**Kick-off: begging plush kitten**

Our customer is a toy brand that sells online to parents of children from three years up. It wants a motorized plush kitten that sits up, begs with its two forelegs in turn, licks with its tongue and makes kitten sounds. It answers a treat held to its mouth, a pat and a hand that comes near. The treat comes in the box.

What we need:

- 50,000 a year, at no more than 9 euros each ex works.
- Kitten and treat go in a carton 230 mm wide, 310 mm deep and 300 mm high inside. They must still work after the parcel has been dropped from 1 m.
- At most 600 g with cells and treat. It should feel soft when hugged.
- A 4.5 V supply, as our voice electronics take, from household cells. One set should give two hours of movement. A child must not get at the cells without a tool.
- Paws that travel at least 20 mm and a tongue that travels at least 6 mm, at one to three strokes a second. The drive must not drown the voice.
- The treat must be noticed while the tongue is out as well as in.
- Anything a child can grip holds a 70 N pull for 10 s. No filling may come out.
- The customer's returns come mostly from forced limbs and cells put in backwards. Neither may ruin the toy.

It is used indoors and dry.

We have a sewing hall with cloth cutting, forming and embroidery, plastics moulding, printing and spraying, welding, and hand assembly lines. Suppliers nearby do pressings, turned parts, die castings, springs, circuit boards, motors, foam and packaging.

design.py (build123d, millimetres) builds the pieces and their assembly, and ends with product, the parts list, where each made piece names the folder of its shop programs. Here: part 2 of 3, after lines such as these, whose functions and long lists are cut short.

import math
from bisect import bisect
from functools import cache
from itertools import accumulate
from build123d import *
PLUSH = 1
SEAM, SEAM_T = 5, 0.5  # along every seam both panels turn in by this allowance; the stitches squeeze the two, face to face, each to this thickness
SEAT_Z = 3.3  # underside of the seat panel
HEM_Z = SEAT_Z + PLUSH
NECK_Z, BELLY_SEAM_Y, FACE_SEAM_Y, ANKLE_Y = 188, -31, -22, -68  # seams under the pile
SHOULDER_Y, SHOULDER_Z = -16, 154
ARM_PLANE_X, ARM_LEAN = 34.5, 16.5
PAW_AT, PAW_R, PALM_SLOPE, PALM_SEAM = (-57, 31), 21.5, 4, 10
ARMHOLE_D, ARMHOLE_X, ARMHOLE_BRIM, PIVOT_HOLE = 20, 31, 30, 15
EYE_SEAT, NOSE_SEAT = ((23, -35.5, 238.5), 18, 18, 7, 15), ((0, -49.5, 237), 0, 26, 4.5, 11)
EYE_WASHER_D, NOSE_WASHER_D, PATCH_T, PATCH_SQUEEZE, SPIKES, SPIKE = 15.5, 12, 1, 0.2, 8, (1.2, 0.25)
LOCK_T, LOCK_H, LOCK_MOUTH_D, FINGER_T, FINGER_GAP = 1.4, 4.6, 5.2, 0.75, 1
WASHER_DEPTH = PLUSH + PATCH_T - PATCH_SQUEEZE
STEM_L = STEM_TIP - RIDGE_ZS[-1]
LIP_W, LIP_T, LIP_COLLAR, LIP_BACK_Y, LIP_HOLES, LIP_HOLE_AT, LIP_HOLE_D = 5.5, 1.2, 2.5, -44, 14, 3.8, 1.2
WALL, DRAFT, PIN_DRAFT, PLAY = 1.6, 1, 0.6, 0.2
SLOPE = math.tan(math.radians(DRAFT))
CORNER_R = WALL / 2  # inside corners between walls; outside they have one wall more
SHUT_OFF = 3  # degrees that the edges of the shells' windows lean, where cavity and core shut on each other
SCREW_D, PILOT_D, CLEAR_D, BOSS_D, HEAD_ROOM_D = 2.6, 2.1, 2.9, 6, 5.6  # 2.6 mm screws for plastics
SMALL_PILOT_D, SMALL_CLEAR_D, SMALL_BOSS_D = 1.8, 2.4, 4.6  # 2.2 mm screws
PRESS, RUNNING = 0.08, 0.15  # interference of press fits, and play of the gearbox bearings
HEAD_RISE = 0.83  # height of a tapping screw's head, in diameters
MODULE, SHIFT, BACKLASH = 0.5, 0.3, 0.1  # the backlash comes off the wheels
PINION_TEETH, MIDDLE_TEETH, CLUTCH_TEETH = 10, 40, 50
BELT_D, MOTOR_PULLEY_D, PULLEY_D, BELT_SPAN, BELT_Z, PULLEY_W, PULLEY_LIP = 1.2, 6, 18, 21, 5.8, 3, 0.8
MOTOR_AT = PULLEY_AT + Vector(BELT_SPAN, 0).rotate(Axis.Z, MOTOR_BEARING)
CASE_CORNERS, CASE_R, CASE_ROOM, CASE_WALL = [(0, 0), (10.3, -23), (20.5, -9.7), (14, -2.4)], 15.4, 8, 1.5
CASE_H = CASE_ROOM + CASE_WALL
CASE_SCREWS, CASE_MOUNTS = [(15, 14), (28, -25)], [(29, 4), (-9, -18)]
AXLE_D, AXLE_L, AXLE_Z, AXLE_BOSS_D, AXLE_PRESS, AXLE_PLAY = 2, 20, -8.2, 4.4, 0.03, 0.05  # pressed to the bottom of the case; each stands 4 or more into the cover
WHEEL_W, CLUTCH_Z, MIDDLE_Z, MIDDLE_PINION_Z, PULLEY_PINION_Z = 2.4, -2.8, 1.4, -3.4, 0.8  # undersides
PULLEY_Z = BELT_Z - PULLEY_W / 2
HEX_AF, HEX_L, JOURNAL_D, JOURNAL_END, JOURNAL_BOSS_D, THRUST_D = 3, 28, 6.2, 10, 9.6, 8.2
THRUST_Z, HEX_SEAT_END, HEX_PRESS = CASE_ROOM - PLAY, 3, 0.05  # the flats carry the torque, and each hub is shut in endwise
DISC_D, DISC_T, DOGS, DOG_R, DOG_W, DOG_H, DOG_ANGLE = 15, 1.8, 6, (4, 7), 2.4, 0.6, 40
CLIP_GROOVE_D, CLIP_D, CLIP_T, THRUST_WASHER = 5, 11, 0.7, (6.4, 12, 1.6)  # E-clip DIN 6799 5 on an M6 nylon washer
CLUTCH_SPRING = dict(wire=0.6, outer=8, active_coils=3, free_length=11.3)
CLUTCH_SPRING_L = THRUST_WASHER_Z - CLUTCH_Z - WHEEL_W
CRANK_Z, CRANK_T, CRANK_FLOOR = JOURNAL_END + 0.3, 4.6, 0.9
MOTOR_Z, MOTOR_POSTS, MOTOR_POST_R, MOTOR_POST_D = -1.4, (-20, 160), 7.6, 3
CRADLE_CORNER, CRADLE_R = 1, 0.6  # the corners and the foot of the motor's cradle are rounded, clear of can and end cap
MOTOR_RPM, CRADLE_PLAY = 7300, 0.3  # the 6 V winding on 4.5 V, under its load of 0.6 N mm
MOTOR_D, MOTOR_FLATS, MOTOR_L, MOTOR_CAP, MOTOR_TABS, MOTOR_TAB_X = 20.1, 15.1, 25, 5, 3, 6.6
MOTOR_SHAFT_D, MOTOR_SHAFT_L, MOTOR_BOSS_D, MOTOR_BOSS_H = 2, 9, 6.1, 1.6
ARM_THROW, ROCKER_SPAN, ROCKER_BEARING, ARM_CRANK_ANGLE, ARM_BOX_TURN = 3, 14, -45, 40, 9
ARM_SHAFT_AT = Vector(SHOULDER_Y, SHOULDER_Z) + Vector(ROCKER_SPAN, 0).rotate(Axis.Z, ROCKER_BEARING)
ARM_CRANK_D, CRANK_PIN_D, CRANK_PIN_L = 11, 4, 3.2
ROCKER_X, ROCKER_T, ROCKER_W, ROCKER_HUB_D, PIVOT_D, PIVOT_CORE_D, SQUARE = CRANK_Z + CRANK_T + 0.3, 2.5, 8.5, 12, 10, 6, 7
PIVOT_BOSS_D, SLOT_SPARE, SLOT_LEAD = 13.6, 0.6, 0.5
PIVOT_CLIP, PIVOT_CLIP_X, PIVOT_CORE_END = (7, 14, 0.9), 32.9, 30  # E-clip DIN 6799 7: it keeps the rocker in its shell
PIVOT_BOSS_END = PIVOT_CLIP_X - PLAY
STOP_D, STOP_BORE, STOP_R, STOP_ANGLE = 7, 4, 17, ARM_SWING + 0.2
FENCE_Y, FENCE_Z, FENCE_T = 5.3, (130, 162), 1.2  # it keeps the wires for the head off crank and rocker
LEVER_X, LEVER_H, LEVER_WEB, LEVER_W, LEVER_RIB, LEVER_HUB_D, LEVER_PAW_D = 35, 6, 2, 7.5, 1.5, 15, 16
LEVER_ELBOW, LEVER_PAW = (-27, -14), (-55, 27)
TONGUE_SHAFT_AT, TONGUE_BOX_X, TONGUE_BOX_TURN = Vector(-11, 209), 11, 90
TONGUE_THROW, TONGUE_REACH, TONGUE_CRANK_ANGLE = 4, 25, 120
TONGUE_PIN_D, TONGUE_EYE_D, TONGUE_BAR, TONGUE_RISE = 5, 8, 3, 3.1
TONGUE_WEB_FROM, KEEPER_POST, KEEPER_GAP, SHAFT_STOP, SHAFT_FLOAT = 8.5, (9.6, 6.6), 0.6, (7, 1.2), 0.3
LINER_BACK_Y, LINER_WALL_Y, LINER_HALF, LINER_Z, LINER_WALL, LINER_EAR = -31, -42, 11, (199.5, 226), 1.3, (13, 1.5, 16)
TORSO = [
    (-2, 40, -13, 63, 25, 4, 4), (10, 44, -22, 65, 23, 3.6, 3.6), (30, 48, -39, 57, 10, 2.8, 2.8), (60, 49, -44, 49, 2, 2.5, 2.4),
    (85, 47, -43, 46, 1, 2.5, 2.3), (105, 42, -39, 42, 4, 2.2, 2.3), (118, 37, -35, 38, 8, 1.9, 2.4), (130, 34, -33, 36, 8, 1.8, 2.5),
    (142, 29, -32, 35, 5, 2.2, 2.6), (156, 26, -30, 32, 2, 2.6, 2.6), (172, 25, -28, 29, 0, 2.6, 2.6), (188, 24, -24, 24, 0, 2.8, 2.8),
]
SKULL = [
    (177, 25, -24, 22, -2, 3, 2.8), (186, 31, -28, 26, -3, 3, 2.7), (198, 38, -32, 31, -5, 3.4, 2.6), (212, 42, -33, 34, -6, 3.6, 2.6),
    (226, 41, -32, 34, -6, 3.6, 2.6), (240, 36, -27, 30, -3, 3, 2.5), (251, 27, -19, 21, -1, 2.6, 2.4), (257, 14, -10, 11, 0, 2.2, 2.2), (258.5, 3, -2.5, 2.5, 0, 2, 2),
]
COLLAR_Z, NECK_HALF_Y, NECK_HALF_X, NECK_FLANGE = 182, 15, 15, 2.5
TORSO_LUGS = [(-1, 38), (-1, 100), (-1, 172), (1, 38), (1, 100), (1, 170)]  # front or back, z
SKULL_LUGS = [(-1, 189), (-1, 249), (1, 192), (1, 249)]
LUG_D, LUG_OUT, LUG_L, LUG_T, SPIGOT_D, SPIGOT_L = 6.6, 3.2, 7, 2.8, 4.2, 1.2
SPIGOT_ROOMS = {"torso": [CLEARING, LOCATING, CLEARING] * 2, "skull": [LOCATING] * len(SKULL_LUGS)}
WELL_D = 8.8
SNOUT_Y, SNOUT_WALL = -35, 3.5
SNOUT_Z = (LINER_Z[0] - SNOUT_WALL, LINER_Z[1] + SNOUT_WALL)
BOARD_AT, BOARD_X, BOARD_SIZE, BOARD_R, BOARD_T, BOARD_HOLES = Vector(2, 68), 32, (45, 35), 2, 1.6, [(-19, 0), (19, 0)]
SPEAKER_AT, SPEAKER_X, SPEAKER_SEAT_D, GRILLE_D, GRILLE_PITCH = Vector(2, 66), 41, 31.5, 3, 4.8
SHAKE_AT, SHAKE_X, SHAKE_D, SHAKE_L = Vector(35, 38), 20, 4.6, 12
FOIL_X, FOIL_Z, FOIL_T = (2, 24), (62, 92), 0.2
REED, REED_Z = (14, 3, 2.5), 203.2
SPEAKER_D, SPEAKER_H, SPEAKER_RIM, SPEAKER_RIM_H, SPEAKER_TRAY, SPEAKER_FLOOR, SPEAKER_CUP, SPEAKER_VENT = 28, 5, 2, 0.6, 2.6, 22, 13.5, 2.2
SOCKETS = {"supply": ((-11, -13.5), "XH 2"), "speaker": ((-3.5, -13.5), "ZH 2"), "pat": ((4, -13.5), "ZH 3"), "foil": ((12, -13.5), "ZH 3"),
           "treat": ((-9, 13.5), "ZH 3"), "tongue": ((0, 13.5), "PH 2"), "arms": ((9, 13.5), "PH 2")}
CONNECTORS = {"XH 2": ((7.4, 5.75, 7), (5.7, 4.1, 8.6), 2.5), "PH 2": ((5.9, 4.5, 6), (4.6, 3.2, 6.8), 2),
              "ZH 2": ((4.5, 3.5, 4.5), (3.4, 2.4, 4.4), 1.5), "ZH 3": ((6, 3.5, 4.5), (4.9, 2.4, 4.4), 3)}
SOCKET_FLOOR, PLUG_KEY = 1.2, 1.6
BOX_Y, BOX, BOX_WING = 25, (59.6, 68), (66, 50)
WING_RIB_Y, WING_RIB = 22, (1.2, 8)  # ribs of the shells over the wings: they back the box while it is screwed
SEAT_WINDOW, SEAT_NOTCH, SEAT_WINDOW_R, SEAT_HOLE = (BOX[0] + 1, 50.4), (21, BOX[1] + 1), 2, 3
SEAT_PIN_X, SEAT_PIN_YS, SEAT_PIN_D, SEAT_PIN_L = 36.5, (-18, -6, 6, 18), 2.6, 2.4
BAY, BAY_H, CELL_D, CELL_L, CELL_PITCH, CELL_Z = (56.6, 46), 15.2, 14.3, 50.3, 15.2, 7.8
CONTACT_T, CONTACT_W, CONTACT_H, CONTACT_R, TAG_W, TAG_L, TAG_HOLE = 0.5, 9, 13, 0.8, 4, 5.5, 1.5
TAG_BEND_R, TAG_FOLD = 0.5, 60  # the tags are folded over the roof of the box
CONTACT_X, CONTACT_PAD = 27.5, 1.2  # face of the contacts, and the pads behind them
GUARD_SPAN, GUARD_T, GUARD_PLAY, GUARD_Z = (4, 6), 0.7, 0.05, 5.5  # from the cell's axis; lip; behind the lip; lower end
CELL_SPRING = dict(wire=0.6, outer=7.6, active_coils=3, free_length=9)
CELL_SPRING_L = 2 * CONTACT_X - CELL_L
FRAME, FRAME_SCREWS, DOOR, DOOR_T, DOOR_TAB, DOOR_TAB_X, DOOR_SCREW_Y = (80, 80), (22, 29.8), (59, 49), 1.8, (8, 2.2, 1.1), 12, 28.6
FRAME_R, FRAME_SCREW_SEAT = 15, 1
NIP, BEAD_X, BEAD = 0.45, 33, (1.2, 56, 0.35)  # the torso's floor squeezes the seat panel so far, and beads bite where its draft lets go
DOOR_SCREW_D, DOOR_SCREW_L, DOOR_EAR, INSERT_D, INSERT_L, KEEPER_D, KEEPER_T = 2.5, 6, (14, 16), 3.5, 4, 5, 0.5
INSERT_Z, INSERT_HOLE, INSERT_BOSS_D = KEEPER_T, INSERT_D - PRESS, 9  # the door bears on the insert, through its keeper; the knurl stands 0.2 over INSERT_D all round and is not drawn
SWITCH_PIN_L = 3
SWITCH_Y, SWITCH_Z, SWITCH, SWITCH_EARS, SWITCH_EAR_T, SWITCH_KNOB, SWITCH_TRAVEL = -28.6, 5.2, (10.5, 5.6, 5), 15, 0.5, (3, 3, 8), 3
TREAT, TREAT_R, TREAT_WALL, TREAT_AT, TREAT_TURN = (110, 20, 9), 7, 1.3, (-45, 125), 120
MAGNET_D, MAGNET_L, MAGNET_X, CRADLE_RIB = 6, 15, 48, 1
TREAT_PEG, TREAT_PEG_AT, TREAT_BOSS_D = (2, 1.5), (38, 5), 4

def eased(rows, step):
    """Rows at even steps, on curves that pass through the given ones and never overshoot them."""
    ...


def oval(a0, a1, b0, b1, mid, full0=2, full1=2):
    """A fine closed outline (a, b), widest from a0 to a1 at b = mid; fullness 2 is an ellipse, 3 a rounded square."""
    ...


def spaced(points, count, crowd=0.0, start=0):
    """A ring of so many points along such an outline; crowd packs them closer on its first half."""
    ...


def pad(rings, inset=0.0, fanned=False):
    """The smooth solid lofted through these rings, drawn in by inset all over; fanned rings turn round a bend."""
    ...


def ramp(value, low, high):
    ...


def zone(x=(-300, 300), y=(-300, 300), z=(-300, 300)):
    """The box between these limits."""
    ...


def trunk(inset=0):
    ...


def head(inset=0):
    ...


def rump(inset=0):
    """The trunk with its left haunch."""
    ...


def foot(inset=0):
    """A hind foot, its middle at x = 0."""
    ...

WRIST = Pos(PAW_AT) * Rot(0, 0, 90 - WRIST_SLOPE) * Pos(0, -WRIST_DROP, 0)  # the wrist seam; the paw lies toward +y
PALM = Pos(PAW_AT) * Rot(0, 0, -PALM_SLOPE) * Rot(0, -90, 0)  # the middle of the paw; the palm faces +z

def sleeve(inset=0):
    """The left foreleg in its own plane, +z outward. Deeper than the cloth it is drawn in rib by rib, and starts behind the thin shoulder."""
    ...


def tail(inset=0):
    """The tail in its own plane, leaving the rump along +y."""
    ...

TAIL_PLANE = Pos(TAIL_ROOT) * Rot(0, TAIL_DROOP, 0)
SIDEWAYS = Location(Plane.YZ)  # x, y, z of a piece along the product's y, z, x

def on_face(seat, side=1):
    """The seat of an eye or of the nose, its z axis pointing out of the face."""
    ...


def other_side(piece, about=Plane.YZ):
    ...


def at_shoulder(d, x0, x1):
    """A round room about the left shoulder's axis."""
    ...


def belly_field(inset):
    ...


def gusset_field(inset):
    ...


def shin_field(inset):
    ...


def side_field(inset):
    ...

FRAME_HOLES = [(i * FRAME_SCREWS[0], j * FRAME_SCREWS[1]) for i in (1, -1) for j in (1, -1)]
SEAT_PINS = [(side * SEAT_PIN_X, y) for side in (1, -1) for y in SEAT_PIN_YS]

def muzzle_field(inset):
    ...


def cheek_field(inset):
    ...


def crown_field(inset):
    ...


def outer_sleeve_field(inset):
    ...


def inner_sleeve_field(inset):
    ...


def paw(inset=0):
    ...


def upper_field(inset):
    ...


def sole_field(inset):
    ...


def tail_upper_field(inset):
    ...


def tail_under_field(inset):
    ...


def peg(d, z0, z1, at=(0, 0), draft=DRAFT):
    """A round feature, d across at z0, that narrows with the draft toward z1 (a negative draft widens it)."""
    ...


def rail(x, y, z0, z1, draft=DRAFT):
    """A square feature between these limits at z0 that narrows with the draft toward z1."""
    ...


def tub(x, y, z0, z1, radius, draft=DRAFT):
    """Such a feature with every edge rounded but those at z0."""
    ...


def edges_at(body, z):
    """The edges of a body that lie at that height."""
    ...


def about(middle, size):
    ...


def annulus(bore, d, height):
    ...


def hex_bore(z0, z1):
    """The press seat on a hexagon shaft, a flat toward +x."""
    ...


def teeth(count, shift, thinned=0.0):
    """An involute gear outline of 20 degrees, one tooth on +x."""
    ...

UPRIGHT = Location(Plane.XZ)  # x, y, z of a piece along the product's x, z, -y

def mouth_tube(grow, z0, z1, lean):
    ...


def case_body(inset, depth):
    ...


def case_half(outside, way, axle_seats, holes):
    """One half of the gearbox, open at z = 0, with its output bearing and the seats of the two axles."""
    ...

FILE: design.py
def can(grow, z0, z1, draft=0):
    """The motor's section, larger by grow at z0."""
    with BuildPart() as body:
        add(peg(MOTOR_D + 2 * grow, z0, z1, draft=draft))
        add(rail(about(0, 2 * MOTOR_D), about(0, MOTOR_FLATS + 2 * grow), z0, z1, draft), mode=Mode.INTERSECT)
    return body.part


MOTOR_END = MOTOR_Z - MOTOR_L


def cradle(wall):
    """The room for the motor, or that room with a wall round it."""
    with BuildPart() as body:
        with BuildSketch(Plane.XY.offset(CORNER_R - CASE_ROOM)) as section:
            with Locations(MOTOR_AT):
                Circle(MOTOR_D / 2 + CRADLE_PLAY + wall)
                Rectangle(2 * MOTOR_D, MOTOR_FLATS + 2 * (CRADLE_PLAY + wall), mode=Mode.INTERSECT)
            fillet(section.edges().filter_by(GeomType.LINE).vertices(), CRADLE_CORNER + wall)
        extrude(amount=MOTOR_END - wall + CASE_ROOM - CORNER_R, taper=PIN_DRAFT)
        fillet(edges_at(body.part, MOTOR_END - wall), CRADLE_R + wall)
    return body.part


def make_gear_case():
    walls = case_body(0, -CASE_H), cradle(CASE_WALL)
    with BuildPart() as outside:
        add(walls)
        fillet([edge for edge in outside.edges() if all(wall.shell().distance_to(edge @ 0.5) < 1e-3 for wall in walls)], CORNER_R)  # the cradle's root
    with BuildPart() as case:
        add(case_half(outside.part, -1, (MIDDLE_PINION_Z - PLAY, PULLEY_PINION_Z - PLAY), [(at, CLEAR_D) for at in CASE_SCREWS]))
        add(cradle(0), mode=Mode.SUBTRACT)
        with Locations(MOTOR_AT):  # holes for the motor's boss and terminals
            add(peg(MOTOR_BOSS_D + PLAY, MOTOR_END, MOTOR_END - CASE_WALL, draft=0), mode=Mode.SUBTRACT)
            for side in (1, -1):
                add(peg(3.4, MOTOR_END, MOTOR_END - CASE_WALL, (side * MOTOR_TAB_X, 0), 0), mode=Mode.SUBTRACT)
    return case.part


def make_gear_cover():
    with BuildPart() as cover:
        add(case_half(case_body(0, CASE_H), 1, (MIDDLE_Z + WHEEL_W + PLAY, PULLEY_Z + PULLEY_W + PLAY), [(at, PILOT_D) for at in CASE_SCREWS + CASE_MOUNTS]))
        for angle in MOTOR_POSTS:  # they hold the motor down in its cradle
            add(peg(MOTOR_POST_D, MOTOR_Z, CASE_ROOM, MOTOR_AT + Vector(MOTOR_POST_R, 0).rotate(Axis.Z, angle), -DRAFT))
    return cover.part


def pulley(d):
    """A pulley with a groove for the round belt, whose cord runs on d."""
    with BuildPart() as wheel:
        with BuildSketch(Plane.XZ):
            with Locations((0, BELT_Z)):
                Rectangle(d / 2 + PULLEY_LIP, PULLEY_W, align=(Align.MIN, Align.CENTER))
            with Locations((d / 2 + 0.05, BELT_Z)):
                Circle(BELT_D / 2 + 0.05, mode=Mode.SUBTRACT)
                Trapezoid(BELT_D + 0.4, 1, 81, rotation=90, align=(Align.CENTER, Align.MAX), mode=Mode.SUBTRACT)
        revolve(axis=Axis.Z)
    return wheel.part


def make_motor_pulley():
    with BuildPart() as wheel:
        add(pulley(MOTOR_PULLEY_D))
        add(peg(MOTOR_PULLEY_D - 1, PULLEY_Z, PULLEY_Z - 1.5))
        add(peg(MOTOR_SHAFT_D - PRESS, 0, 10, draft=0), mode=Mode.SUBTRACT)
        add(peg(MOTOR_SHAFT_D + 0.6, PULLEY_Z - 1.5, PULLEY_Z - 1.1, draft=45), mode=Mode.SUBTRACT)
    return wheel.part


def make_pulley_gear():
    with BuildPart() as wheel:
        add(pulley(PULLEY_D))
        with BuildSketch(Plane.XY.offset(PULLEY_PINION_Z)):
            add(teeth(PINION_TEETH, SHIFT))
        extrude(amount=PULLEY_Z - PULLEY_PINION_Z)
        add(peg(AXLE_D + RUNNING, -10, 10, draft=0), mode=Mode.SUBTRACT)
    return wheel.part


def make_middle_gear():
    with BuildPart() as wheel:
        with BuildSketch(Plane.XY.offset(MIDDLE_Z)):
            add(teeth(MIDDLE_TEETH, -SHIFT, BACKLASH))
        extrude(amount=WHEEL_W)
        with BuildSketch(Plane.XY.offset(MIDDLE_PINION_Z)):
            add(teeth(PINION_TEETH, SHIFT))
        extrude(amount=MIDDLE_Z - MIDDLE_PINION_Z)
        add(peg(AXLE_D + RUNNING, -10, 10, draft=0), mode=Mode.SUBTRACT)
    return wheel.part


def dogs(grow):
    """The ramped teeth of the slip clutch."""
    with BuildPart() as ring:
        for k in range(DOGS):
            with BuildSketch(Plane.YZ.rotated((0, 0, 360 * k / DOGS)).offset(DOG_R[0] - grow)):
                with Locations((0, CLUTCH_Z)):
                    Trapezoid(DOG_W, DOG_H, DOG_ANGLE, align=(Align.CENTER, Align.MIN))
            extrude(amount=DOG_R[1] - DOG_R[0] + 2 * grow)
    return ring.part


def make_clutch_gear():
    with BuildPart() as wheel:
        with BuildSketch(Plane.XY.offset(CLUTCH_Z)):
            add(teeth(CLUTCH_TEETH, -SHIFT, BACKLASH))
            Circle((JOURNAL_D + RUNNING) / 2, mode=Mode.SUBTRACT)
        extrude(amount=WHEEL_W)
        add(dogs(PLAY), mode=Mode.SUBTRACT)
    return wheel.part


def make_clutch_disc():
    """Its dogs take the drive from the loose clutch gear. Its hub is both journals, and the clip in its groove keeps the spring's thrust off the case."""
    with BuildPart() as disc:
        add(peg(JOURNAL_D, -JOURNAL_END, JOURNAL_END, draft=0))
        chamfer(disc.edges().filter_by(GeomType.CIRCLE), 0.3)
        add(annulus(CLIP_GROOVE_D, CLIP_D, CLIP_T + 0.05).moved(Pos(0, 0, THRUST_Z - CLIP_T - 0.05)), mode=Mode.SUBTRACT)
        add(peg(DISC_D, CLUTCH_Z, CLUTCH_Z - DISC_T, draft=0))
        add(peg(THRUST_D, CLUTCH_Z - DISC_T, -THRUST_Z))
        add(dogs(0))
        add(hex_bore(-JOURNAL_END, HEX_SEAT_END), mode=Mode.SUBTRACT)
        with BuildSketch(Plane.XY.offset(HEX_SEAT_END)):
            RegularPolygon((HEX_AF - HEX_PRESS) / 2, 6, major_radius=False, rotation=30)
        extrude(amount=JOURNAL_END - HEX_SEAT_END, taper=-PIN_DRAFT, mode=Mode.SUBTRACT)
    return disc.part


def coil_spring(sizes, length):
    return annulus(sizes["outer"] - 2 * sizes["wire"], sizes["outer"], length)


def make_clutch_spring():
    return coil_spring(CLUTCH_SPRING, CLUTCH_SPRING_L)


def make_output_shaft():
    with BuildPart() as shaft:
        with BuildSketch():
            RegularPolygon(HEX_AF / 2, 6, major_radius=False, rotation=30)
        extrude(amount=HEX_L / 2, both=True)
    return shaft.part


def make_arm_crank():
    with BuildPart() as crank:
        add(peg(ARM_CRANK_D, CRANK_Z + CRANK_T, CRANK_Z))
        add(peg(CRANK_PIN_D, CRANK_Z + CRANK_T, CRANK_Z + CRANK_T + CRANK_PIN_L, (ARM_THROW, 0), PIN_DRAFT))
        chamfer(crank.edges().group_by(Axis.Z)[-1], 0.3)
        add(hex_bore(CRANK_Z, CRANK_Z + CRANK_T - CRANK_FLOOR), mode=Mode.SUBTRACT)
    return crank.part


TONGUE_PIN_END = CRANK_Z + CRANK_T + TONGUE_BAR + 2 * PLAY


def make_tongue_crank():
    with BuildPart() as crank:
        with BuildSketch(Plane.XY.offset(CRANK_Z + CRANK_T)):
            SlotCenterPoint((TONGUE_THROW / 2, 0), (TONGUE_THROW, 0), TONGUE_EYE_D - 1)
        extrude(amount=-CRANK_T, taper=DRAFT)
        add(peg(TONGUE_PIN_D, CRANK_Z + CRANK_T, TONGUE_PIN_END, (TONGUE_THROW, 0), PIN_DRAFT))
        chamfer(crank.edges().group_by(Axis.Z)[-1], 0.3)
        add(peg(PILOT_D, CRANK_Z, TONGUE_PIN_END, (TONGUE_THROW, 0), 0), mode=Mode.SUBTRACT)
        add(hex_bore(CRANK_Z, CRANK_Z + CRANK_T - CRANK_FLOOR), mode=Mode.SUBTRACT)
    return crank.part


# ---- Shoulders ----
def rocker_slot(grow=0.0):
    with BuildSketch() as slot:
        with Locations((ROCKER_SPAN, 0)):
            SlotCenterToCenter(2 * (ARM_THROW + SLOT_SPARE), CRANK_PIN_D + PLAY + 2 * grow)
    return slot.sketch


def make_rocker():
    """A slotted arm toward +x on a hollow pivot, which has a groove for its clip and ends in a square."""
    top, end = ROCKER_X + ROCKER_T, LEVER_X + LEVER_H - PLAY
    with BuildPart() as rocker:
        with BuildSketch(Plane.XY.offset(ROCKER_X)):
            SlotCenterPoint(((ROCKER_SPAN + ARM_THROW) / 2, 0), (ROCKER_SPAN + ARM_THROW + SLOT_SPARE, 0), ROCKER_W)
            Circle(ROCKER_HUB_D / 2)
            add(rocker_slot(), mode=Mode.SUBTRACT)
        extrude(amount=ROCKER_T)
        with BuildSketch(Plane.XY.offset(ROCKER_X)):  # a lead-in for the crank pin
            add(rocker_slot(SLOT_LEAD))
        extrude(amount=SLOT_LEAD, taper=45, mode=Mode.SUBTRACT)
        add(peg(PIVOT_D, top, LEVER_X, draft=PIN_DRAFT))
        add(annulus(PIVOT_CLIP[0], PIVOT_CLIP[1], PIVOT_CLIP[2] + 0.05).moved(Pos(0, 0, PIVOT_CLIP_X - 0.05)), mode=Mode.SUBTRACT)
        add(rail(about(0, SQUARE), about(0, SQUARE), LEVER_X, end, PIN_DRAFT) & peg(PIVOT_D - 0.5, LEVER_X, end))
        add(peg(PIVOT_CORE_D, ROCKER_X, PIVOT_CORE_END), mode=Mode.SUBTRACT)
        add(peg(PILOT_D + 0.1, end, PIVOT_CORE_END, draft=PIN_DRAFT), mode=Mode.SUBTRACT)
    return rocker.part


def lever_outline(inset=0.0):
    with BuildSketch() as outline:
        for a, b in (((0, 0), LEVER_ELBOW), (LEVER_ELBOW, LEVER_PAW)):
            SlotCenterPoint((Vector(a) + Vector(b)) / 2, b, LEVER_W - 2 * inset)
        Circle(LEVER_HUB_D / 2 - inset)
        with Locations(LEVER_PAW):
            Circle(LEVER_PAW_D / 2 - inset)
    return outline.sketch


def make_arm_lever():
    """An I-section bent at the elbow, the same on both sides; it ends in a disc inside the paw. It is stiff enough to flap, and gives when a child forces it."""
    with BuildPart() as lever:
        extrude(lever_outline(), LEVER_H / 2, both=True)
        for way in (1, -1):
            with BuildSketch(Plane.XY.offset(way * LEVER_WEB / 2)):
                add(lever_outline(LEVER_RIB))
                Circle(LEVER_HUB_D / 2, mode=Mode.SUBTRACT)
            extrude(amount=way * LEVER_H, mode=Mode.SUBTRACT)
        with Locations(Rot(0, 0, ROCKER_BEARING)):
            Box(SQUARE, SQUARE, LEVER_H, mode=Mode.SUBTRACT)
    return lever.part


# ---- Inner shells. Their x and y are the product's y and z, and they open toward z = 0. ----
LIMITS = {"torso": (HEM_Z - NIP, COLLAR_Z), "skull": (COLLAR_Z + PLAY, 300)}
ROWS = {"torso": TORSO, "skull": SKULL}
ARM_BOX = Pos(ARM_SHAFT_AT) * Rot(0, 0, ARM_BOX_TURN)
TONGUE_BOX = Pos(*tuple(TONGUE_SHAFT_AT)[:2], TONGUE_BOX_X) * Rot(0, 0, TONGUE_BOX_TURN)
SHOULDER = Vector(SHOULDER_Y, SHOULDER_Z)


def hull(name, inset):
    return pad([spaced([(y - math.copysign(1.5 * SLOPE * x * ramp(abs(y - mid), 0, 10), y - mid), z, x) for x, y in oval(-half, half, front, back, mid, full, back_full)], 32)
                for z, half, front, back, mid, full, back_full in eased(ROWS[name], 6 if name == "torso" else 4)], inset)


@cache
def pod(name, inset=0):
    """Half of the torso's or the skull's outer body, or of the room inside it, which reaches past the parting."""
    floor, roof = LIMITS[name]
    body = (hull(name, inset) & rail((-100, 100), (floor + inset, roof - inset), -0.5 if inset else 0, 60, PIN_DRAFT if name == "torso" else DRAFT)).solid()
    corners = [edge for edge in body.edges() if (edge @ 0.5).Z > WALL and min(abs((edge @ 0.5).Y - end) for end in (floor, roof)) < 2 * WALL]
    return body.fillet(CORNER_R + WALL - inset, corners)


def shell_lugs(name):
    """For each screw lug: where it meets the rim."""
    rows, found = eased(ROWS[name], 1), []
    for side, z in TORSO_LUGS if name == "torso" else SKULL_LUGS:
        k = min(range(len(rows)), key=lambda i: abs(rows[i][0] - z))
        before, at, after = (Vector(rows[i][2 if side < 0 else 3], rows[i][0]) for i in (k - 1, k, k + 1))
        found.append((at, at + (after - before).normalized().rotate(Axis.Z, -90 * side) * LUG_OUT))
    return found


def lug(root, screw, length, grow=0.0):
    with BuildPart() as body:
        with BuildSketch():
            SlotCenterPoint(root, screw, LUG_D + 2 * grow)
        extrude(amount=length + grow, taper=DRAFT)
    return body.part


def half_shell(name, left, outside=()):
    """A plain half shell with its lugs: the left one takes the screws and has the spigots."""
    with BuildPart() as shell:
        add(pod(name))
        add([*outside, *(lug(root, screw, LUG_L if left else LUG_T) for root, screw in shell_lugs(name))])
        add(pod(name, WALL), mode=Mode.SUBTRACT)
        for (_, screw), room in zip(shell_lugs(name), SPIGOT_ROOMS[name]):
            if left:
                add(peg(SPIGOT_D, 0, -SPIGOT_L, screw, 3))
            else:
                add(peg(SPIGOT_D + room, 0, SPIGOT_L + 0.1, screw, 3), mode=Mode.SUBTRACT)
            add(peg(PILOT_D - 0.05 if left else CLEAR_D, -SPIGOT_L, LUG_L, screw, -PIN_DRAFT), mode=Mode.SUBTRACT)
    return shell.part


def post(name, at, seat, d, bore):
    """A hollow post from its seat out to the wall."""
    return (peg(d, seat, 60, at, -DRAFT) - peg(bore, seat, 60, at, PIN_DRAFT)) & pod(name, WALL / 2)


def wells(name):
    """Where the gearbox of that shell is screwed on from outside, and the height of its seat."""
    box = ARM_BOX if name == "torso" else TONGUE_BOX
    return [(box * Pos(*at, CASE_H)).position for at in CASE_MOUNTS]


def with_wells(shell, name):
    with BuildPart() as mounted:
        add(shell)
        for at in wells(name):
            add(peg(WELL_D, at.Z, 60, at, -DRAFT) & pod(name, WALL / 2))
            add([peg(HEAD_ROOM_D, at.Z + WALL, 60, at, -DRAFT), peg(CLEAR_D, at.Z, at.Z + WALL, at, 0)], mode=Mode.SUBTRACT)
    return mounted.part


NECK_TOP = COLLAR_Z + 2 * PLAY + 2 * WALL + 0.5


def neck():
    """The square neck with its flange, which keys the head to the torso."""
    return [rail(about(0, 2 * NECK_HALF_Y), (COLLAR_Z - WALL, NECK_TOP - 0.5), 0, NECK_HALF_X, SHUT_OFF),
            rail(about(0, 2 * (NECK_HALF_Y + NECK_FLANGE)), (NECK_TOP - WALL - 0.4, NECK_TOP), 0, NECK_HALF_X + NECK_FLANGE)]


def neck_bore():
    return rail(about(0, 2 * (NECK_HALF_Y - WALL)), (COLLAR_Z - 5, NECK_TOP + 3), 0, NECK_HALF_X - WALL, SHUT_OFF)


def neck_notch():
    return rail(about(0, 2 * (NECK_HALF_Y + PLAY)), (COLLAR_Z - 3, COLLAR_Z + 5), 0, NECK_HALF_X + PLAY, SHUT_OFF)


def opened(middle, size, depth):
    """The limits at the parting of a window that leans, and has that size at its far end."""
    return about(middle, size + 2 * depth * math.tan(math.radians(SHUT_OFF)))


def floor_window():
    """The window for the battery box, and the notches for the pins of the clamp frame."""
    through, box_end, pin_end = (HEM_Z - 3, HEM_Z + WALL + 2.5), BOX[0] / 2 + PLAY, SEAT_PIN_X + SEAT_PIN_D / 2 + 0.4
    notches = [rail(opened(BOX_Y + y, SEAT_PIN_D + 0.3, pin_end), through, 0, pin_end, SHUT_OFF) for y in SEAT_PIN_YS]
    return rail(opened(BOX_Y, BOX[1] + PLAY, box_end), through, 0, box_end, SHUT_OFF).fuse(*notches)


def snout_window():
    end = LINER_HALF + 0.1
    return rail((SNOUT_Y - 3, LINER_BACK_Y + 5), opened(sum(LINER_Z) / 2, LINER_Z[1] - LINER_Z[0] + PLAY, end), 0, end, SHUT_OFF)


def snout():
    return rail((SNOUT_Y, SNOUT_Y / 2), SNOUT_Z, 0, LINER_HALF + SNOUT_WALL)


def stop_posts():
    """Where the posts stand that end a rocker's swing."""
    aside = ROCKER_W / 2 + STOP_D / 2 + ROCKER_T * SLOPE
    return [SHOULDER + Vector(STOP_R, way * aside).rotate(Axis.Z, ROCKER_BEARING + way * STOP_ANGLE) for way in (1, -1)]


def torso_shell(left):
    inner_end, over_wing = ROCKER_X + ROCKER_T + PLAY, SEAT_Z + WING_Z + WALL + 0.15
    with BuildPart() as shell:
        add(half_shell("torso", left, [*neck(), peg(PIVOT_BOSS_D, PIVOT_BOSS_END, 12, SHOULDER, -DRAFT)]))
        add(peg(PIVOT_BOSS_D - 0.2, inner_end, 30, SHOULDER, -DRAFT) & pod("torso", WALL / 2))
        add([peg(PIVOT_D + PLAY, inner_end - 1, LEVER_X, SHOULDER, PIN_DRAFT), neck_bore(), floor_window()], mode=Mode.SUBTRACT)
        add([post("torso", at, ROCKER_X, STOP_D, STOP_BORE) for at in stop_posts()])
        for side in (1, -1):
            add(rail(about(BOX_Y + side * WING_RIB_Y, WING_RIB[0]), (over_wing, over_wing + WING_RIB[1]), BOX[0] / 2 + 0.5, 60, -PIN_DRAFT) & pod("torso", WALL / 2))
    return shell.part


def make_left_torso_shell():
    with BuildPart() as shell:
        add(with_wells(torso_shell(True), "torso"))
        add([post("torso", BOARD_AT + Vector(at), BOARD_X, BOSS_D, PILOT_D + 0.1) for at in BOARD_HOLES])
        add(post("torso", SHAKE_AT, SHAKE_X, SHAKE_D + 3, SHAKE_D + 2 * PLAY))
        add(rail(about(FENCE_Y, FENCE_T), FENCE_Z, CASE_H + 0.5, 60, -PIN_DRAFT) & pod("torso", WALL / 2))
    return shell.part


def grille():
    """The sound holes over the speaker."""
    spots = [Vector(i + j / 2, j * math.sqrt(3) / 2) * GRILLE_PITCH for i in range(-3, 4) for j in range(-2, 3)]
    return [peg(GRILLE_D, SPEAKER_X, 60, SPEAKER_AT + spot, 0) for spot in spots if spot.length < 2.1 * GRILLE_PITCH]


def make_right_torso_shell():
    with BuildPart() as shell:
        add(torso_shell(False))
        add(post("torso", SPEAKER_AT, SPEAKER_X - 1.5, SPEAKER_SEAT_D, SPEAKER_D - 2 * SPEAKER_RIM + 1))
        add([peg(SPEAKER_D + 0.3, SPEAKER_X - 2, SPEAKER_X, SPEAKER_AT, 0), *grille()], mode=Mode.SUBTRACT)
    return other_side(shell.part, Plane.XY)


def head_shell(left):
    with BuildPart() as shell:
        add(half_shell("skull", left, [snout()]))
        add(rail((SNOUT_Y, LINER_BACK_Y + WALL), SNOUT_Z, 0, 60, -DRAFT) & pod("skull", WALL / 2))  # the back of the liner's slot
        add([neck_notch(), snout_window()], mode=Mode.SUBTRACT)
        ear_y = about(LINER_BACK_Y - LINER_EAR[1] / 2, LINER_EAR[1] + PLAY)
        add(rail(ear_y, about(sum(LINER_Z) / 2, LINER_EAR[2] + PLAY), LINER_HALF - 1, LINER_EAR[0] + 0.1, 0), mode=Mode.SUBTRACT)
    return shell.part


def make_left_head_shell():
    with BuildPart() as shell:
        add(with_wells(head_shell(True), "skull"))
        for wide, high in (SHAFT_STOP, SHAFT_STOP[::-1]):  # a cross of ribs stops the free end of the tongue's output shaft
            add(rail(about(TONGUE_SHAFT_AT.X, wide), about(TONGUE_SHAFT_AT.Y, high), TONGUE_BOX_X + HEX_L / 2 + SHAFT_FLOAT, 60, -PIN_DRAFT) & pod("skull", WALL / 2))
    return shell.part


def make_right_head_shell():
    with BuildPart() as shell:
        add(head_shell(False))
        add(post("skull", TONGUE_SHAFT_AT, TONGUE_PIN_END + HEAD_RISE * SCREW_D + KEEPER_GAP - TONGUE_BOX_X, *KEEPER_POST))  # it keeps the tongue crank on its shaft
    return other_side(shell.part, Plane.XY)

# ---- Battery box. Its face lies on z = 0, level with the seat. ----
CELL_YS = (-CELL_PITCH, 0, CELL_PITCH)
SWITCH_HOLES = [(side * SWITCH_EARS / 2, SWITCH_Y) for side in (1, -1)]
# each contact's tags stand over the cells: end of the bay, cell
TAGS = [(end, y) for end in (1, -1) for y in CELL_YS]
GUARDS = [(1, -CELL_PITCH, -1), (1, -CELL_PITCH, 1), (-1, 0, 1), (1, CELL_PITCH, 1)]  # end of the bay, cell, side of its plus contact
WING_Z = PLUSH - NIP + WALL + BOX_WING[0] / 2 * math.tan(math.radians(PIN_DRAFT))  # the wings rest on the torso's floor


def make_battery_box():
    roof = BAY_H + WALL
    with BuildPart() as box:
        with BuildSketch(Plane.XY.offset(WING_Z)):
            RectangleRounded(*BOX, 2.5)
        extrude(amount=-WING_Z, taper=DRAFT)
        with BuildSketch(Plane.XY.offset(WING_Z)):
            RectangleRounded(*BOX, 2.5)
            RectangleRounded(*BOX_WING, 2.5)
        extrude(amount=WALL)
        with BuildSketch(Plane.XZ):  # the wings' lead-in under the shells' ribs
            with Locations(*((side * BOX_WING[0] / 2, WING_Z + WALL) for side in (1, -1))):
                Rectangle(0.8, 0.8, rotation=45)
        extrude(amount=BOX[1], both=True, mode=Mode.SUBTRACT)
        for i in (1, -1):  # the corners stand back by the squeezed seat
            for j in (1, -1):
                add(zone(sorted((i * (SEAT_NOTCH[0] / 2 - PLAY), i * BOX[0])), sorted((j * (SEAT_WINDOW[1] / 2 - PLAY), j * BOX[1])), (0, PLUSH - NIP)), mode=Mode.SUBTRACT)
        add(tub(about(0, BAY[0] + 2 * WALL - 0.4), about(0, BAY[1] + 2 * WALL), WALL, roof, CORNER_R + WALL))
        for side in (1, -1):  # a trough before and behind the bay
            span = sorted((side * (BAY[1] / 2 + WALL - WING_Z * SLOPE), side * (BOX[1] / 2 - WALL)))
            add(tub(about(0, BOX[0] - 2 * WALL), span, WING_Z + WALL, WALL, CORNER_R), mode=Mode.SUBTRACT)
        add([peg(BOSS_D, WALL, 8, at) for at in FRAME_HOLES] + [peg(SMALL_BOSS_D, WALL, SWITCH_Z, at) for at in SWITCH_HOLES])
        add(peg(INSERT_BOSS_D, WALL, INSERT_Z + INSERT_L + 1.2, (0, DOOR_SCREW_Y)))
        add(tub(about(0, BAY[0]), about(0, BAY[1]), 0, BAY_H, CORNER_R), mode=Mode.SUBTRACT)
        for side in (1, -1):  # ribs between the cells
            add(rail(about(0, 36), about(side * CELL_PITCH / 2, 1.3), BAY_H, BAY_H - 4))
        for end, y in TAGS:  # a pad behind each contact, a ledge for its shoulders, and the slot for its tag
            add(rail(about(end * (CONTACT_X + CONTACT_T + CONTACT_PAD / 2), CONTACT_PAD), about(y, TAG_W + 3), BAY_H, BAY_H - 3))
            add(zone(about(end * (CONTACT_X + CONTACT_PAD / 2), CONTACT_PAD), about(y, TAG_W + 2), (BAY_H - CORNER_R, BAY_H)))
            add(zone(about(end * (CONTACT_X + (CONTACT_T - PLAY) / 2), CONTACT_T + PLAY), about(y, TAG_W + PLAY), (BAY_H - CORNER_R, roof)), mode=Mode.SUBTRACT)
        for end, y, side in GUARDS:  # a lip before the contact, on a rib beside it
            for back, edge in ((CONTACT_X - GUARD_PLAY, GUARD_SPAN[0]), (BAY[0] / 2 + PLAY, CONTACT_W / 2 + PLAY)):
                add(rail(sorted((end * (CONTACT_X - GUARD_PLAY - GUARD_T), end * back)), sorted((y + side * edge, y + side * GUARD_SPAN[1])), BAY_H, GUARD_Z, PIN_DRAFT))
        add([peg(PILOT_D - 0.05, 0, 8, at, -PIN_DRAFT) for at in FRAME_HOLES] + [peg(SMALL_PILOT_D - 0.1, 0, SWITCH_Z, at, -PIN_DRAFT) for at in SWITCH_HOLES], mode=Mode.SUBTRACT)
        add(zone(about(0, SWITCH_KNOB[0] + SWITCH_TRAVEL + 1), about(SWITCH_Y, SWITCH_KNOB[1] + 1), (0, WALL)), mode=Mode.SUBTRACT)
        for d, depth in ((KEEPER_D + 1, INSERT_Z), (INSERT_HOLE, BAY_H)):
            add(peg(d, 0, depth, (0, DOOR_SCREW_Y), 0), mode=Mode.SUBTRACT)
    return box.part


def make_clamp_frame():
    """It clamps the seat to the torso, and the kitten sits on it."""
    with BuildPart() as frame:
        with BuildSketch():
            RectangleRounded(*FRAME, FRAME_R)
        extrude(amount=-SEAT_Z, taper=5)
        add(rail(about(0, DOOR[0] + 0.6), about(0, DOOR[1] + 0.8), 0, -SEAT_Z, -5), mode=Mode.SUBTRACT)
        with BuildSketch():
            with Locations((0, DOOR[1] / 2)):
                RectangleRounded(DOOR_EAR[0] + 0.8, DOOR_EAR[1] + 0.8, 3.4)
        extrude(amount=-SEAT_Z, taper=-DRAFT, mode=Mode.SUBTRACT)
        add([zone(about(side * BEAD_X, BEAD[0]), about(0, BEAD[1]), (0, BEAD[2])) for side in (1, -1)])
        add([peg(SEAT_PIN_D, 0, SEAT_PIN_L, at, 5) for at in SEAT_PINS])
        add(rail(about(0, SWITCH_KNOB[0] + SWITCH_TRAVEL + 5), about(SWITCH_Y - 0.5, SWITCH_KNOB[1] + 2), 0, -SEAT_Z, -10), mode=Mode.SUBTRACT)
        for side in (1, -1):
            add(zone(about(side * DOOR_TAB_X, DOOR_TAB[0] + 0.6), (-DOOR[1] / 2 - DOOR_TAB[1] - 0.5, 0), (-DOOR_TAB[2] - 0.3, 0)), mode=Mode.SUBTRACT)
        for at in FRAME_HOLES:
            add([peg(CLEAR_D, 0, -SEAT_Z, at, 0), peg(HEAD_ROOM_D, -FRAME_SCREW_SEAT, -SEAT_Z, at, 0)], mode=Mode.SUBTRACT)
        with Locations((SWITCH_KNOB[0] + SWITCH_TRAVEL + 3, SWITCH_Y - 4, 0.8 - SEAT_Z)):  # a raised dot marks "on"
            add(peg(5, 0, -0.8, draft=-30), mode=Mode.SUBTRACT)
            add(peg(2, 0, -0.8, draft=20))
    return frame.part


def make_battery_door():
    with BuildPart() as door:
        with BuildSketch():
            RectangleRounded(*DOOR, 1)
            with Locations((0, DOOR[1] / 2)):
                RectangleRounded(*DOOR_EAR, 3)
        extrude(amount=-DOOR_T)
        with BuildSketch():
            with Locations(*((side * DOOR_TAB_X, -DOOR[1] / 2) for side in (1, -1))):
                Rectangle(DOOR_TAB[0], 2 * DOOR_TAB[1])
        extrude(amount=-DOOR_TAB[2])
        add([peg(CLEAR_D, 0, -DOOR_T, (0, DOOR_SCREW_Y), 0), peg(HEAD_ROOM_D, -DOOR_TAB[2], -DOOR_T, (0, DOOR_SCREW_Y), 0)], mode=Mode.SUBTRACT)
        for side in (1, -1):  # ribs that keep the cells up
            add(zone(about(side * DOOR_TAB_X, 1.2), about(0, BAY[1] - 4), (0, CELL_Z - CELL_D / 2 - 0.15)))
    return door.part


def contact_outline(cells):
    """Corners of a contact that spans so many cells, with a tag over each; its shoulders stay under the bay's rounded corner."""
    half, xs = (CONTACT_W + (cells - 1) * CELL_PITCH) / 2, [(k - (cells - 1) / 2) * CELL_PITCH for k in range(cells)]
    tags = [p for x in xs[::-1] for p in ((x + TAG_W / 2, -CORNER_R), (x + TAG_W / 2, TAG_L), (x - TAG_W / 2, TAG_L), (x - TAG_W / 2, -CORNER_R))]
    return [(-half, -CONTACT_H), (half, -CONTACT_H), (half, -CORNER_R), *tags, (-half, -CORNER_R)], [(x, TAG_L - 2) for x in xs]


def flat_contact(cells):
    corners, holes = contact_outline(cells)
    with BuildPart() as plate:
        with BuildSketch() as outline:
            Polygon(*corners, align=None)
            fillet([v for v in outline.vertices() if abs(v.Y + CORNER_R) > 0.01], CONTACT_R)
            with Locations(*holes):
                Circle(TAG_HOLE / 2, mode=Mode.SUBTRACT)
        extrude(amount=CONTACT_T)
    return plate.part


TAG_HINGE = Pos(0, WALL, -TAG_BEND_R)
TAG_FOLDED = TAG_HINGE * Rot(-TAG_FOLD, 0, 0) * Pos(0, -math.radians(TAG_FOLD) * (TAG_BEND_R + CONTACT_T / 2), 0) * TAG_HINGE.inverse()


def contact(cells):
    """The contact as it sits in the box, its tags folded."""
    flat, bend = flat_contact(cells), math.radians(TAG_FOLD) * (TAG_BEND_R + CONTACT_T / 2)
    with BuildPart() as plate:
        add(flat & zone(y=(-CONTACT_H, WALL)))
        revolve(plate.faces().group_by(Axis.Y)[-1], Axis(TAG_HINGE.position, (-1, 0, 0)), TAG_FOLD)
        add([tag.moved(TAG_FOLDED) for tag in (flat & zone(y=(WALL + bend, TAG_L))).solids()])
    return plate.part


def make_end_contact():
    return contact(1)


def make_link_contact():
    return contact(2)


def make_cell_spring():
    return coil_spring(CELL_SPRING, CELL_SPRING_L)


def make_board():
    with BuildPart() as board:
        with BuildSketch():
            RectangleRounded(*BOARD_SIZE, BOARD_R)
            with Locations(*BOARD_HOLES):
                Circle(CLEAR_D / 2, mode=Mode.SUBTRACT)
        extrude(amount=BOARD_T)
    return board.part


# ---- Treat stick ----
def treat_body(inset):
    with BuildPart() as body:
        with BuildSketch():
            RectangleRounded(TREAT[0] - 2 * inset, TREAT[1] - 2 * inset, TREAT_R - inset)
        extrude(amount=TREAT[2] / 2 - inset, taper=2 * DRAFT)
        fillet(body.edges().group_by(Axis.Z)[-1], TREAT[2] / 2 - 1.5 - inset)
    return body.part


def make_treat_half():
    """Either half of the stick: pegs on one side and sockets on the other locate them for the weld, and two ribs and the walls shut the magnet in at the tip."""
    room = TREAT[2] / 2 - TREAT_WALL
    with BuildPart() as half:
        add(treat_body(0))
        add(treat_body(TREAT_WALL), mode=Mode.SUBTRACT)
        for side in (1, -1):
            add(rail(about(MAGNET_X + side * (MAGNET_D + PLAY + CRADLE_RIB) / 2, CRADLE_RIB), about(0, MAGNET_L / 2), 0, room + 0.3, -DRAFT))
        for x in (TREAT_PEG_AT[0], -TREAT_PEG_AT[0]):
            add([peg(TREAT_BOSS_D, 0, room + 0.3, (x, side * TREAT_PEG_AT[1]), -DRAFT) for side in (1, -1)])
            add(peg(TREAT_PEG[0], 0, -TREAT_PEG[1], (x, TREAT_PEG_AT[1])))
            add(peg(TREAT_PEG[0] + 0.1, 0, room, (x, -TREAT_PEG_AT[1])), mode=Mode.SUBTRACT)
    return half.part


# ---- Bought parts ----
def screw(d, length, head_d, head_h, point, washer_d=0):
    """A pan-head screw with a cross recess, its shank toward -z."""
    with BuildPart() as body:
        add(peg(head_d, 0, head_h, draft=0))
        fillet(body.edges().group_by(Axis.Z)[-1], head_h * 0.45)
        if washer_d:
            add(peg(washer_d, 0, 0.6, draft=0))
        add(peg(d, 0, point - length, draft=0))
        add(peg(d, point - length, -length, draft=27 if point > 1 else 45))
        with Locations((0, 0, head_h), Location((0, 0, head_h), (0, 0, 90))):
            Box(head_d * 0.55, d * 0.2, head_h, mode=Mode.SUBTRACT)
    return body.part


def tapping_screw(d, length, washer_d=0):
    return screw(d, length, 1.9 * d, HEAD_RISE * d, 0.8 * d, washer_d)


def make_insert():
    return annulus(DOOR_SCREW_D, INSERT_D, -INSERT_L)


def make_screw_keeper():
    return annulus(DOOR_SCREW_D - PRESS, KEEPER_D, KEEPER_T)


def make_thrust_washer():
    return annulus(*THRUST_WASHER)


def e_clip(groove, d, thickness):
    with BuildPart() as clip:
        add(annulus(groove, d, thickness))
        add(zone((0, d), about(0, 0.8 * groove)), mode=Mode.SUBTRACT)
    return clip.part


def make_clip():
    return e_clip(CLIP_GROOVE_D, CLIP_D, CLIP_T)


def make_pivot_clip():
    return e_clip(*PIVOT_CLIP)


def make_magnet():
    with BuildPart() as magnet:
        add(peg(MAGNET_D, 0, MAGNET_L, draft=0))
    return magnet.part


def make_axle():
    with BuildPart() as axle:
        add(peg(AXLE_D, 0, AXLE_L, draft=0))
        chamfer(axle.edges().filter_by(GeomType.CIRCLE), 0.2)
    return axle.part


def make_motor():
    with BuildPart() as motor:
        add(can(0, 0, MOTOR_CAP - MOTOR_L))
        fillet(motor.faces().sort_by(Axis.Z)[-1].edges(), 0.9)
        add(can(-0.5, MOTOR_CAP - MOTOR_L, -MOTOR_L))
        add([peg(MOTOR_BOSS_D, 0, MOTOR_BOSS_H, draft=0), peg(MOTOR_BOSS_D, -MOTOR_L, -MOTOR_L - MOTOR_TABS / 2, draft=0)])
        add(peg(MOTOR_SHAFT_D + 0.04, MOTOR_BOSS_H, -MOTOR_BOSS_H - 1, draft=0), mode=Mode.SUBTRACT)
        add([zone(about(side * MOTOR_TAB_X, 0.4), about(0, 2), (-MOTOR_L - MOTOR_TABS, -MOTOR_L)) for side in (1, -1)])
    return motor.part


def make_motor_shaft():
    with BuildPart() as shaft:
        add(peg(MOTOR_SHAFT_D, -MOTOR_BOSS_H - 0.9, MOTOR_SHAFT_L, draft=0))
        chamfer(shaft.edges().group_by(Axis.Z)[-1], 0.2)
    return shaft.part


def make_suppressor():
    """A disc capacitor whose leads lie against the motor's terminals."""
    z = -MOTOR_L - MOTOR_TABS + 0.5
    with BuildPart() as capacitor:
        add(peg(5, z + 0.8, z - 1, (0, 1.5), 0))
        with BuildSketch(Plane.YZ):
            with Locations((0, z)):
                Circle(0.3)
        extrude(amount=MOTOR_TAB_X - 0.2, both=True)
    return capacitor.part


def make_belt():
    r1, r2 = MOTOR_PULLEY_D / 2, PULLEY_D / 2
    slope = math.asin((r1 - r2) / BELT_SPAN)
    top1, top2 = (r1 * math.sin(slope), r1 * math.cos(slope)), (BELT_SPAN + r2 * math.sin(slope), r2 * math.cos(slope))
    with BuildPart() as belt:
        with BuildLine() as middle:
            Line(top1, top2)
            ThreePointArc(top2, (BELT_SPAN + r2, 0), (top2[0], -top2[1]))
            Line((top2[0], -top2[1]), (top1[0], -top1[1]))
            ThreePointArc((top1[0], -top1[1]), (-r1, 0), top1)
        with BuildSketch(Plane(origin=(*top1, 0), z_dir=(math.cos(slope), -math.sin(slope), 0))):
            Circle(BELT_D / 2)
        sweep(path=middle.wire())
    return belt.part


def make_cell():
    with BuildPart() as cell:
        add(peg(CELL_D, 0, CELL_L - 1.2, draft=0))
        chamfer(cell.edges().filter_by(GeomType.CIRCLE), 0.4)
        add(peg(5.1, CELL_L - 1.2, CELL_L, draft=0))
    return cell.part


def make_switch():
    """Its plate lies on z = 0 and its knob points to -z."""
    with BuildPart() as switch:
        with BuildSketch():
            RectangleRounded(SWITCH_EARS + 4.5, SWITCH[1], 1.5)
            with Locations((SWITCH_EARS / 2, 0), (-SWITCH_EARS / 2, 0)):
                Circle(SMALL_CLEAR_D / 2, mode=Mode.SUBTRACT)
        extrude(amount=SWITCH_EAR_T)
        add(zone(about(0, SWITCH[0]), about(0, SWITCH[1]), (0, SWITCH[2])))
        add([zone(about(x, 1.4), about(0, 0.4), (SWITCH[2], SWITCH[2] + SWITCH_PIN_L)) for x in (-SWITCH_TRAVEL, 0, SWITCH_TRAVEL)])
        add(zone(about(0, SWITCH_KNOB[0] + SWITCH_TRAVEL + 0.1), about(0, SWITCH_KNOB[1] + 0.2), (0, 2)), mode=Mode.SUBTRACT)
    return switch.part


def make_switch_knob():
    with BuildPart() as knob:
        add(zone(about(SWITCH_TRAVEL / 2, SWITCH_KNOB[0]), about(0, SWITCH_KNOB[1]), (-SWITCH_KNOB[2], 1.95)))
    return knob.part


def make_speaker():
    a, b, g = SPEAKER_D / 2 - SPEAKER_RIM - 0.8, SPEAKER_FLOOR / 2, -SPEAKER_RIM_H
    with BuildPart() as basket:
        with BuildSketch(Plane.XZ):
            Polygon((0, -SPEAKER_TRAY), (0, -SPEAKER_TRAY - 0.5), (b + 0.4, -SPEAKER_TRAY - 0.5), (a + 0.5, g - 0.5), (SPEAKER_D / 2, g - 0.5), (SPEAKER_D / 2, 0),
                    (a + 0.8, 0), (a + 0.8, g), (a, g), (b, -SPEAKER_TRAY), align=None)
        revolve(axis=Axis.Z)
        with PolarLocations((SPEAKER_CUP + SPEAKER_FLOOR) / 4, 6):
            Cylinder(SPEAKER_VENT / 2, 2 * SPEAKER_H, mode=Mode.SUBTRACT)
        add(peg(SPEAKER_CUP, -SPEAKER_H, -SPEAKER_TRAY, draft=0))
        add(zone(about(0, 5), about(-(SPEAKER_FLOOR + SPEAKER_CUP) / 4, 3.5), (-SPEAKER_TRAY - 1.2, -SPEAKER_TRAY)))  # terminals
    return basket.part


def make_speaker_cone():
    a, g, c, low = SPEAKER_D / 2 - SPEAKER_RIM, -SPEAKER_RIM_H, SPEAKER_CUP * 0.36, 0.6 - SPEAKER_TRAY
    line = [(0, low + 0.25 * c), (c / 2, low + 0.19 * c), (c, low), (a - 2.8, g), (a - 1.8, g + 0.2), (a - 0.8, g), (a - 0.02, g)]
    with BuildPart() as cone:
        with BuildSketch(Plane.XZ):
            Polygon(*line, *((r, z + 0.25) for r, z in line[::-1]), align=None)
        revolve(axis=Axis.Z)
    return cone.part


def make_pat_switch():
    with BuildPart() as switch:
        add(peg(SHAKE_D, 0, SHAKE_L, draft=0))
        add([peg(0.5, 0, -3, (side, 0), 0) for side in (1, -1)])
    return switch.part


def make_reed_switch():
    with BuildPart() as reed:
        add(zone(about(0, REED[0]), about(0, REED[1]), (0, REED[2])))
        add([zone(about(side * (REED[0] / 2 - 1), 0.5), (0, REED[1]), about(REED[2] / 2, 0.5)) for side in (1, -1)])
    return reed.part


def make_foil():
    with BuildPart() as foil:
        add(pod("torso", WALL + 0.02))
        add(zone((-100, 0), FOIL_Z, FOIL_X), mode=Mode.INTERSECT)
        add(pod("torso", WALL + 0.02 + FOIL_T), mode=Mode.SUBTRACT)
    return foil.part


def plug_body(kind, play=0.0):
    """A keyed plug, or the room for it in its socket."""
    (_, deep, _), (wide, thick, high), _ = CONNECTORS[kind]
    z = (SOCKET_FLOOR, SOCKET_FLOOR + high)
    return zone(about(0, wide + play), about(0, thick + play), z) + zone(about(0, PLUG_KEY + play), (0, deep / 2 + play), z)


def socket(kind):
    wide, deep, high = CONNECTORS[kind][0]
    with BuildPart() as body:
        add(zone(about(0, wide), about(0, deep), (0, high)))
        add(plug_body(kind, -0.02), mode=Mode.SUBTRACT)
    return body.part


def plug(kind):
    with BuildPart() as body:
        add(plug_body(kind))
    return body.part


def make_socket():
    return socket("PH 2")


def make_plug():
    return plug("PH 2")


def make_supply_socket():
    return socket("XH 2")


def make_supply_plug():
    return plug("XH 2")


def make_speaker_socket():
    return socket("ZH 2")


def make_speaker_plug():
    return plug("ZH 2")


def make_sensor_socket():
    return socket("ZH 3")


def make_sensor_plug():
    return plug("ZH 3")


# ---- Fibre filling ----
# Loose fibre is blown into whatever room the skin leaves round the shells and levers, and gives way to the seam allowances; it is drawn as wads of that shape
def arm_plane(side):
    """The plane of the left (1) or right (-1) foreleg in the middle of its stroke."""
    return Pos(side * ARM_PLANE_X, SHOULDER_Y, SHOULDER_Z) * Rot(0, -side * ARM_LEAN, 0) * SIDEWAYS


@cache
def shell_room(name):
    """What half a shell takes up, with its lugs."""
    body = hull(name, -PLAY) & zone(y=(-10, COLLAR_Z) if name == "torso" else (COLLAR_Z, 300), z=(-1, 60))
    return [shape.moved(SIDEWAYS) for shape in (body, *(lug(root, screw, LUG_L, 0.4) for root, screw in shell_lugs(name)))]


def seam_room(body, *fields):
    """What the allowances of those panels take out of the fibre."""
    return [field(0) - field(SEAM_T) - body(SEAM) for field in fields]


@cache
def make_left_body_filling():
    with BuildPart() as filling:
        add(rump(PLUSH))
        add(zone((0, 100), (ANKLE_Y, 100), (HEM_Z, NECK_Z)), mode=Mode.INTERSECT)
        for room in (*seam_room(rump, belly_field, gusset_field, shin_field, side_field), *shell_room("torso"), *shell_room("skull")):
            add(room, mode=Mode.SUBTRACT)
        add(at_shoulder(PIVOT_HOLE - 0.4, 0, 60), mode=Mode.SUBTRACT)
    return filling.part


def make_right_body_filling():
    with BuildPart() as filling:
        add(other_side(make_left_body_filling()))
        add(peg(SPEAKER_D - 2 * SPEAKER_RIM, 0, -100, SPEAKER_AT, 0).moved(SIDEWAYS), mode=Mode.SUBTRACT)  # left open over the grille
    return filling.part


@cache
def make_left_head_filling():
    with BuildPart() as filling:
        add(head(PLUSH))
        add(zone((0, 100), z=(NECK_Z, 300)), mode=Mode.INTERSECT)
        for room in (*seam_room(head, muzzle_field, cheek_field, crown_field), *shell_room("skull"), snout().moved(SIDEWAYS)):
            add(room, mode=Mode.SUBTRACT)
        add(zone(about(0, 2 * LINER_HALF), (LINER_WALL_Y - LINER_WALL, 0), LINER_Z), mode=Mode.SUBTRACT)
        add(mouth_tube(LIP_W + 0.1, 40, 60, 0).moved(UPRIGHT), mode=Mode.SUBTRACT)
        for seat, d in ((EYE_SEAT, EYE_WASHER_D), (NOSE_SEAT, NOSE_WASHER_D)):
            for size, depth in ((d + 3.6, WASHER_DEPTH + LOCK_T + 0.3), (LOCK_MOUTH_D + 7, STEM_L + 0.3)):
                floor = Face(Wire.make_circle(size / 2)).moved(on_face(seat) * Pos(0, 0, -depth))
                add(Solid.extrude(floor, (0, -4 * SEAM, 0)), mode=Mode.SUBTRACT)
    return filling.part


def make_right_head_filling():
    return other_side(make_left_head_filling())


@cache
def arm_wad():
    """All the fibre of the left foreleg."""
    reach = (-PAW_R, PAW_R)
    paw_seams = zone(reach, (0, 2 * PAW_R), about(0, 2 * SEAM_T)).moved(WRIST) & zone(z=(-100, PALM_SEAM)).moved(PALM)
    paw_seams += [zone(reach, (0, SEAM_T), reach).moved(WRIST), zone(reach, reach, about(PALM_SEAM, 2 * SEAM_T)).moved(PALM)]
    with BuildPart() as wad:
        add(sleeve(PLUSH))
        add(paw(PLUSH))
        for room in (paw_seams - paw(SEAM), *seam_room(sleeve, outer_sleeve_field, inner_sleeve_field)):
            add(room, mode=Mode.SUBTRACT)
    return wad.part


@cache
def arm_filling(x):
    """The part of it on one side of the arm lever."""
    into_arm = arm_plane(1).inverse() * SIDEWAYS * Pos(SHOULDER)
    with BuildPart() as filling:
        add(arm_wad())
        add(zone(z=x).moved(into_arm), mode=Mode.INTERSECT)
        add(extrude(lever_outline(), LEVER_H, mode=Mode.PRIVATE).moved(into_arm * Pos(0, 0, LEVER_X)), mode=Mode.SUBTRACT)
        add(peg(LEVER_HUB_D + 0.6, 20, LEVER_X + LEVER_H + 2.5, draft=0).moved(into_arm), mode=Mode.SUBTRACT)
    return filling.part


def make_left_inner_filling():
    return arm_filling((0, LEVER_X + LEVER_H / 2))


def make_left_outer_filling():
    return arm_filling((LEVER_X + LEVER_H / 2, 100))


def make_right_inner_filling():
    return other_side(make_left_inner_filling(), Plane.XY)


def make_right_outer_filling():
    return other_side(make_left_outer_filling(), Plane.XY)


def make_foot_filling():
    with BuildPart() as filling:
        add(foot(PLUSH))
        add(zone(y=(-200, ANKLE_Y)), mode=Mode.INTERSECT)
        for room in seam_room(foot, upper_field, sole_field):
            add(room, mode=Mode.SUBTRACT)
    return filling.part


def make_tail_filling():
    with BuildPart() as filling:
        add(tail(PLUSH))
        add(trunk().moved(TAIL_PLANE.inverse()), mode=Mode.SUBTRACT)
        for room in seam_room(tail, tail_upper_field, tail_under_field):
            add(room, mode=Mode.SUBTRACT)
    return filling.part


# ---- Places ----
SIDES = (1, -1)  # left, right
OVER = Rot(180, 0, 0)
FACE_SEATS = [on_face(EYE_SEAT), on_face(EYE_SEAT, -1), on_face(NOSE_SEAT)]
GEARBOXES = [SIDEWAYS * ARM_BOX, SIDEWAYS * TONGUE_BOX]
OUTPUT_ANGLES = [ROCKER_BEARING + ARM_CRANK_ANGLE - ARM_BOX_TURN, TONGUE_CRANK_ANGLE - TONGUE_BOX_TURN]
OUTPUTS = [box * Rot(0, 0, angle) for box, angle in zip(GEARBOXES, OUTPUT_ANGLES)]
MOTORS = [box * Pos(MOTOR_AT) * Pos(0, 0, MOTOR_Z) for box in GEARBOXES]
TONGUE_PIN_AT = TONGUE_SHAFT_AT + Vector(TONGUE_THROW, 0).rotate(Axis.Z, TONGUE_CRANK_ANGLE)
TONGUE_TILT = math.degrees(math.asin((TONGUE_PIN_AT - TONGUE_SHAFT_AT).Y / TONGUE_REACH))
TONGUE_PLACE = Pos(0, TONGUE_PIN_AT.X, TONGUE_PIN_AT.Y) * Rot(TONGUE_TILT, 0, 0)
REED_PLACE = Pos(0, LINER_WALL_Y, REED_Z) * Rot(-90, 0, 180)
BOARD_PLACE = SIDEWAYS * Pos(BOARD_AT.X, BOARD_AT.Y, BOARD_X) * Rot(0, 180, 0)
SOCKET_PLACES = {name: BOARD_PLACE * Pos(*at, BOARD_T) for name, (at, _) in SOCKETS.items()}
SPEAKER_PLACE = SIDEWAYS * Pos(SPEAKER_AT.X, SPEAKER_AT.Y, -SPEAKER_X) * Rot(0, 180, 0)
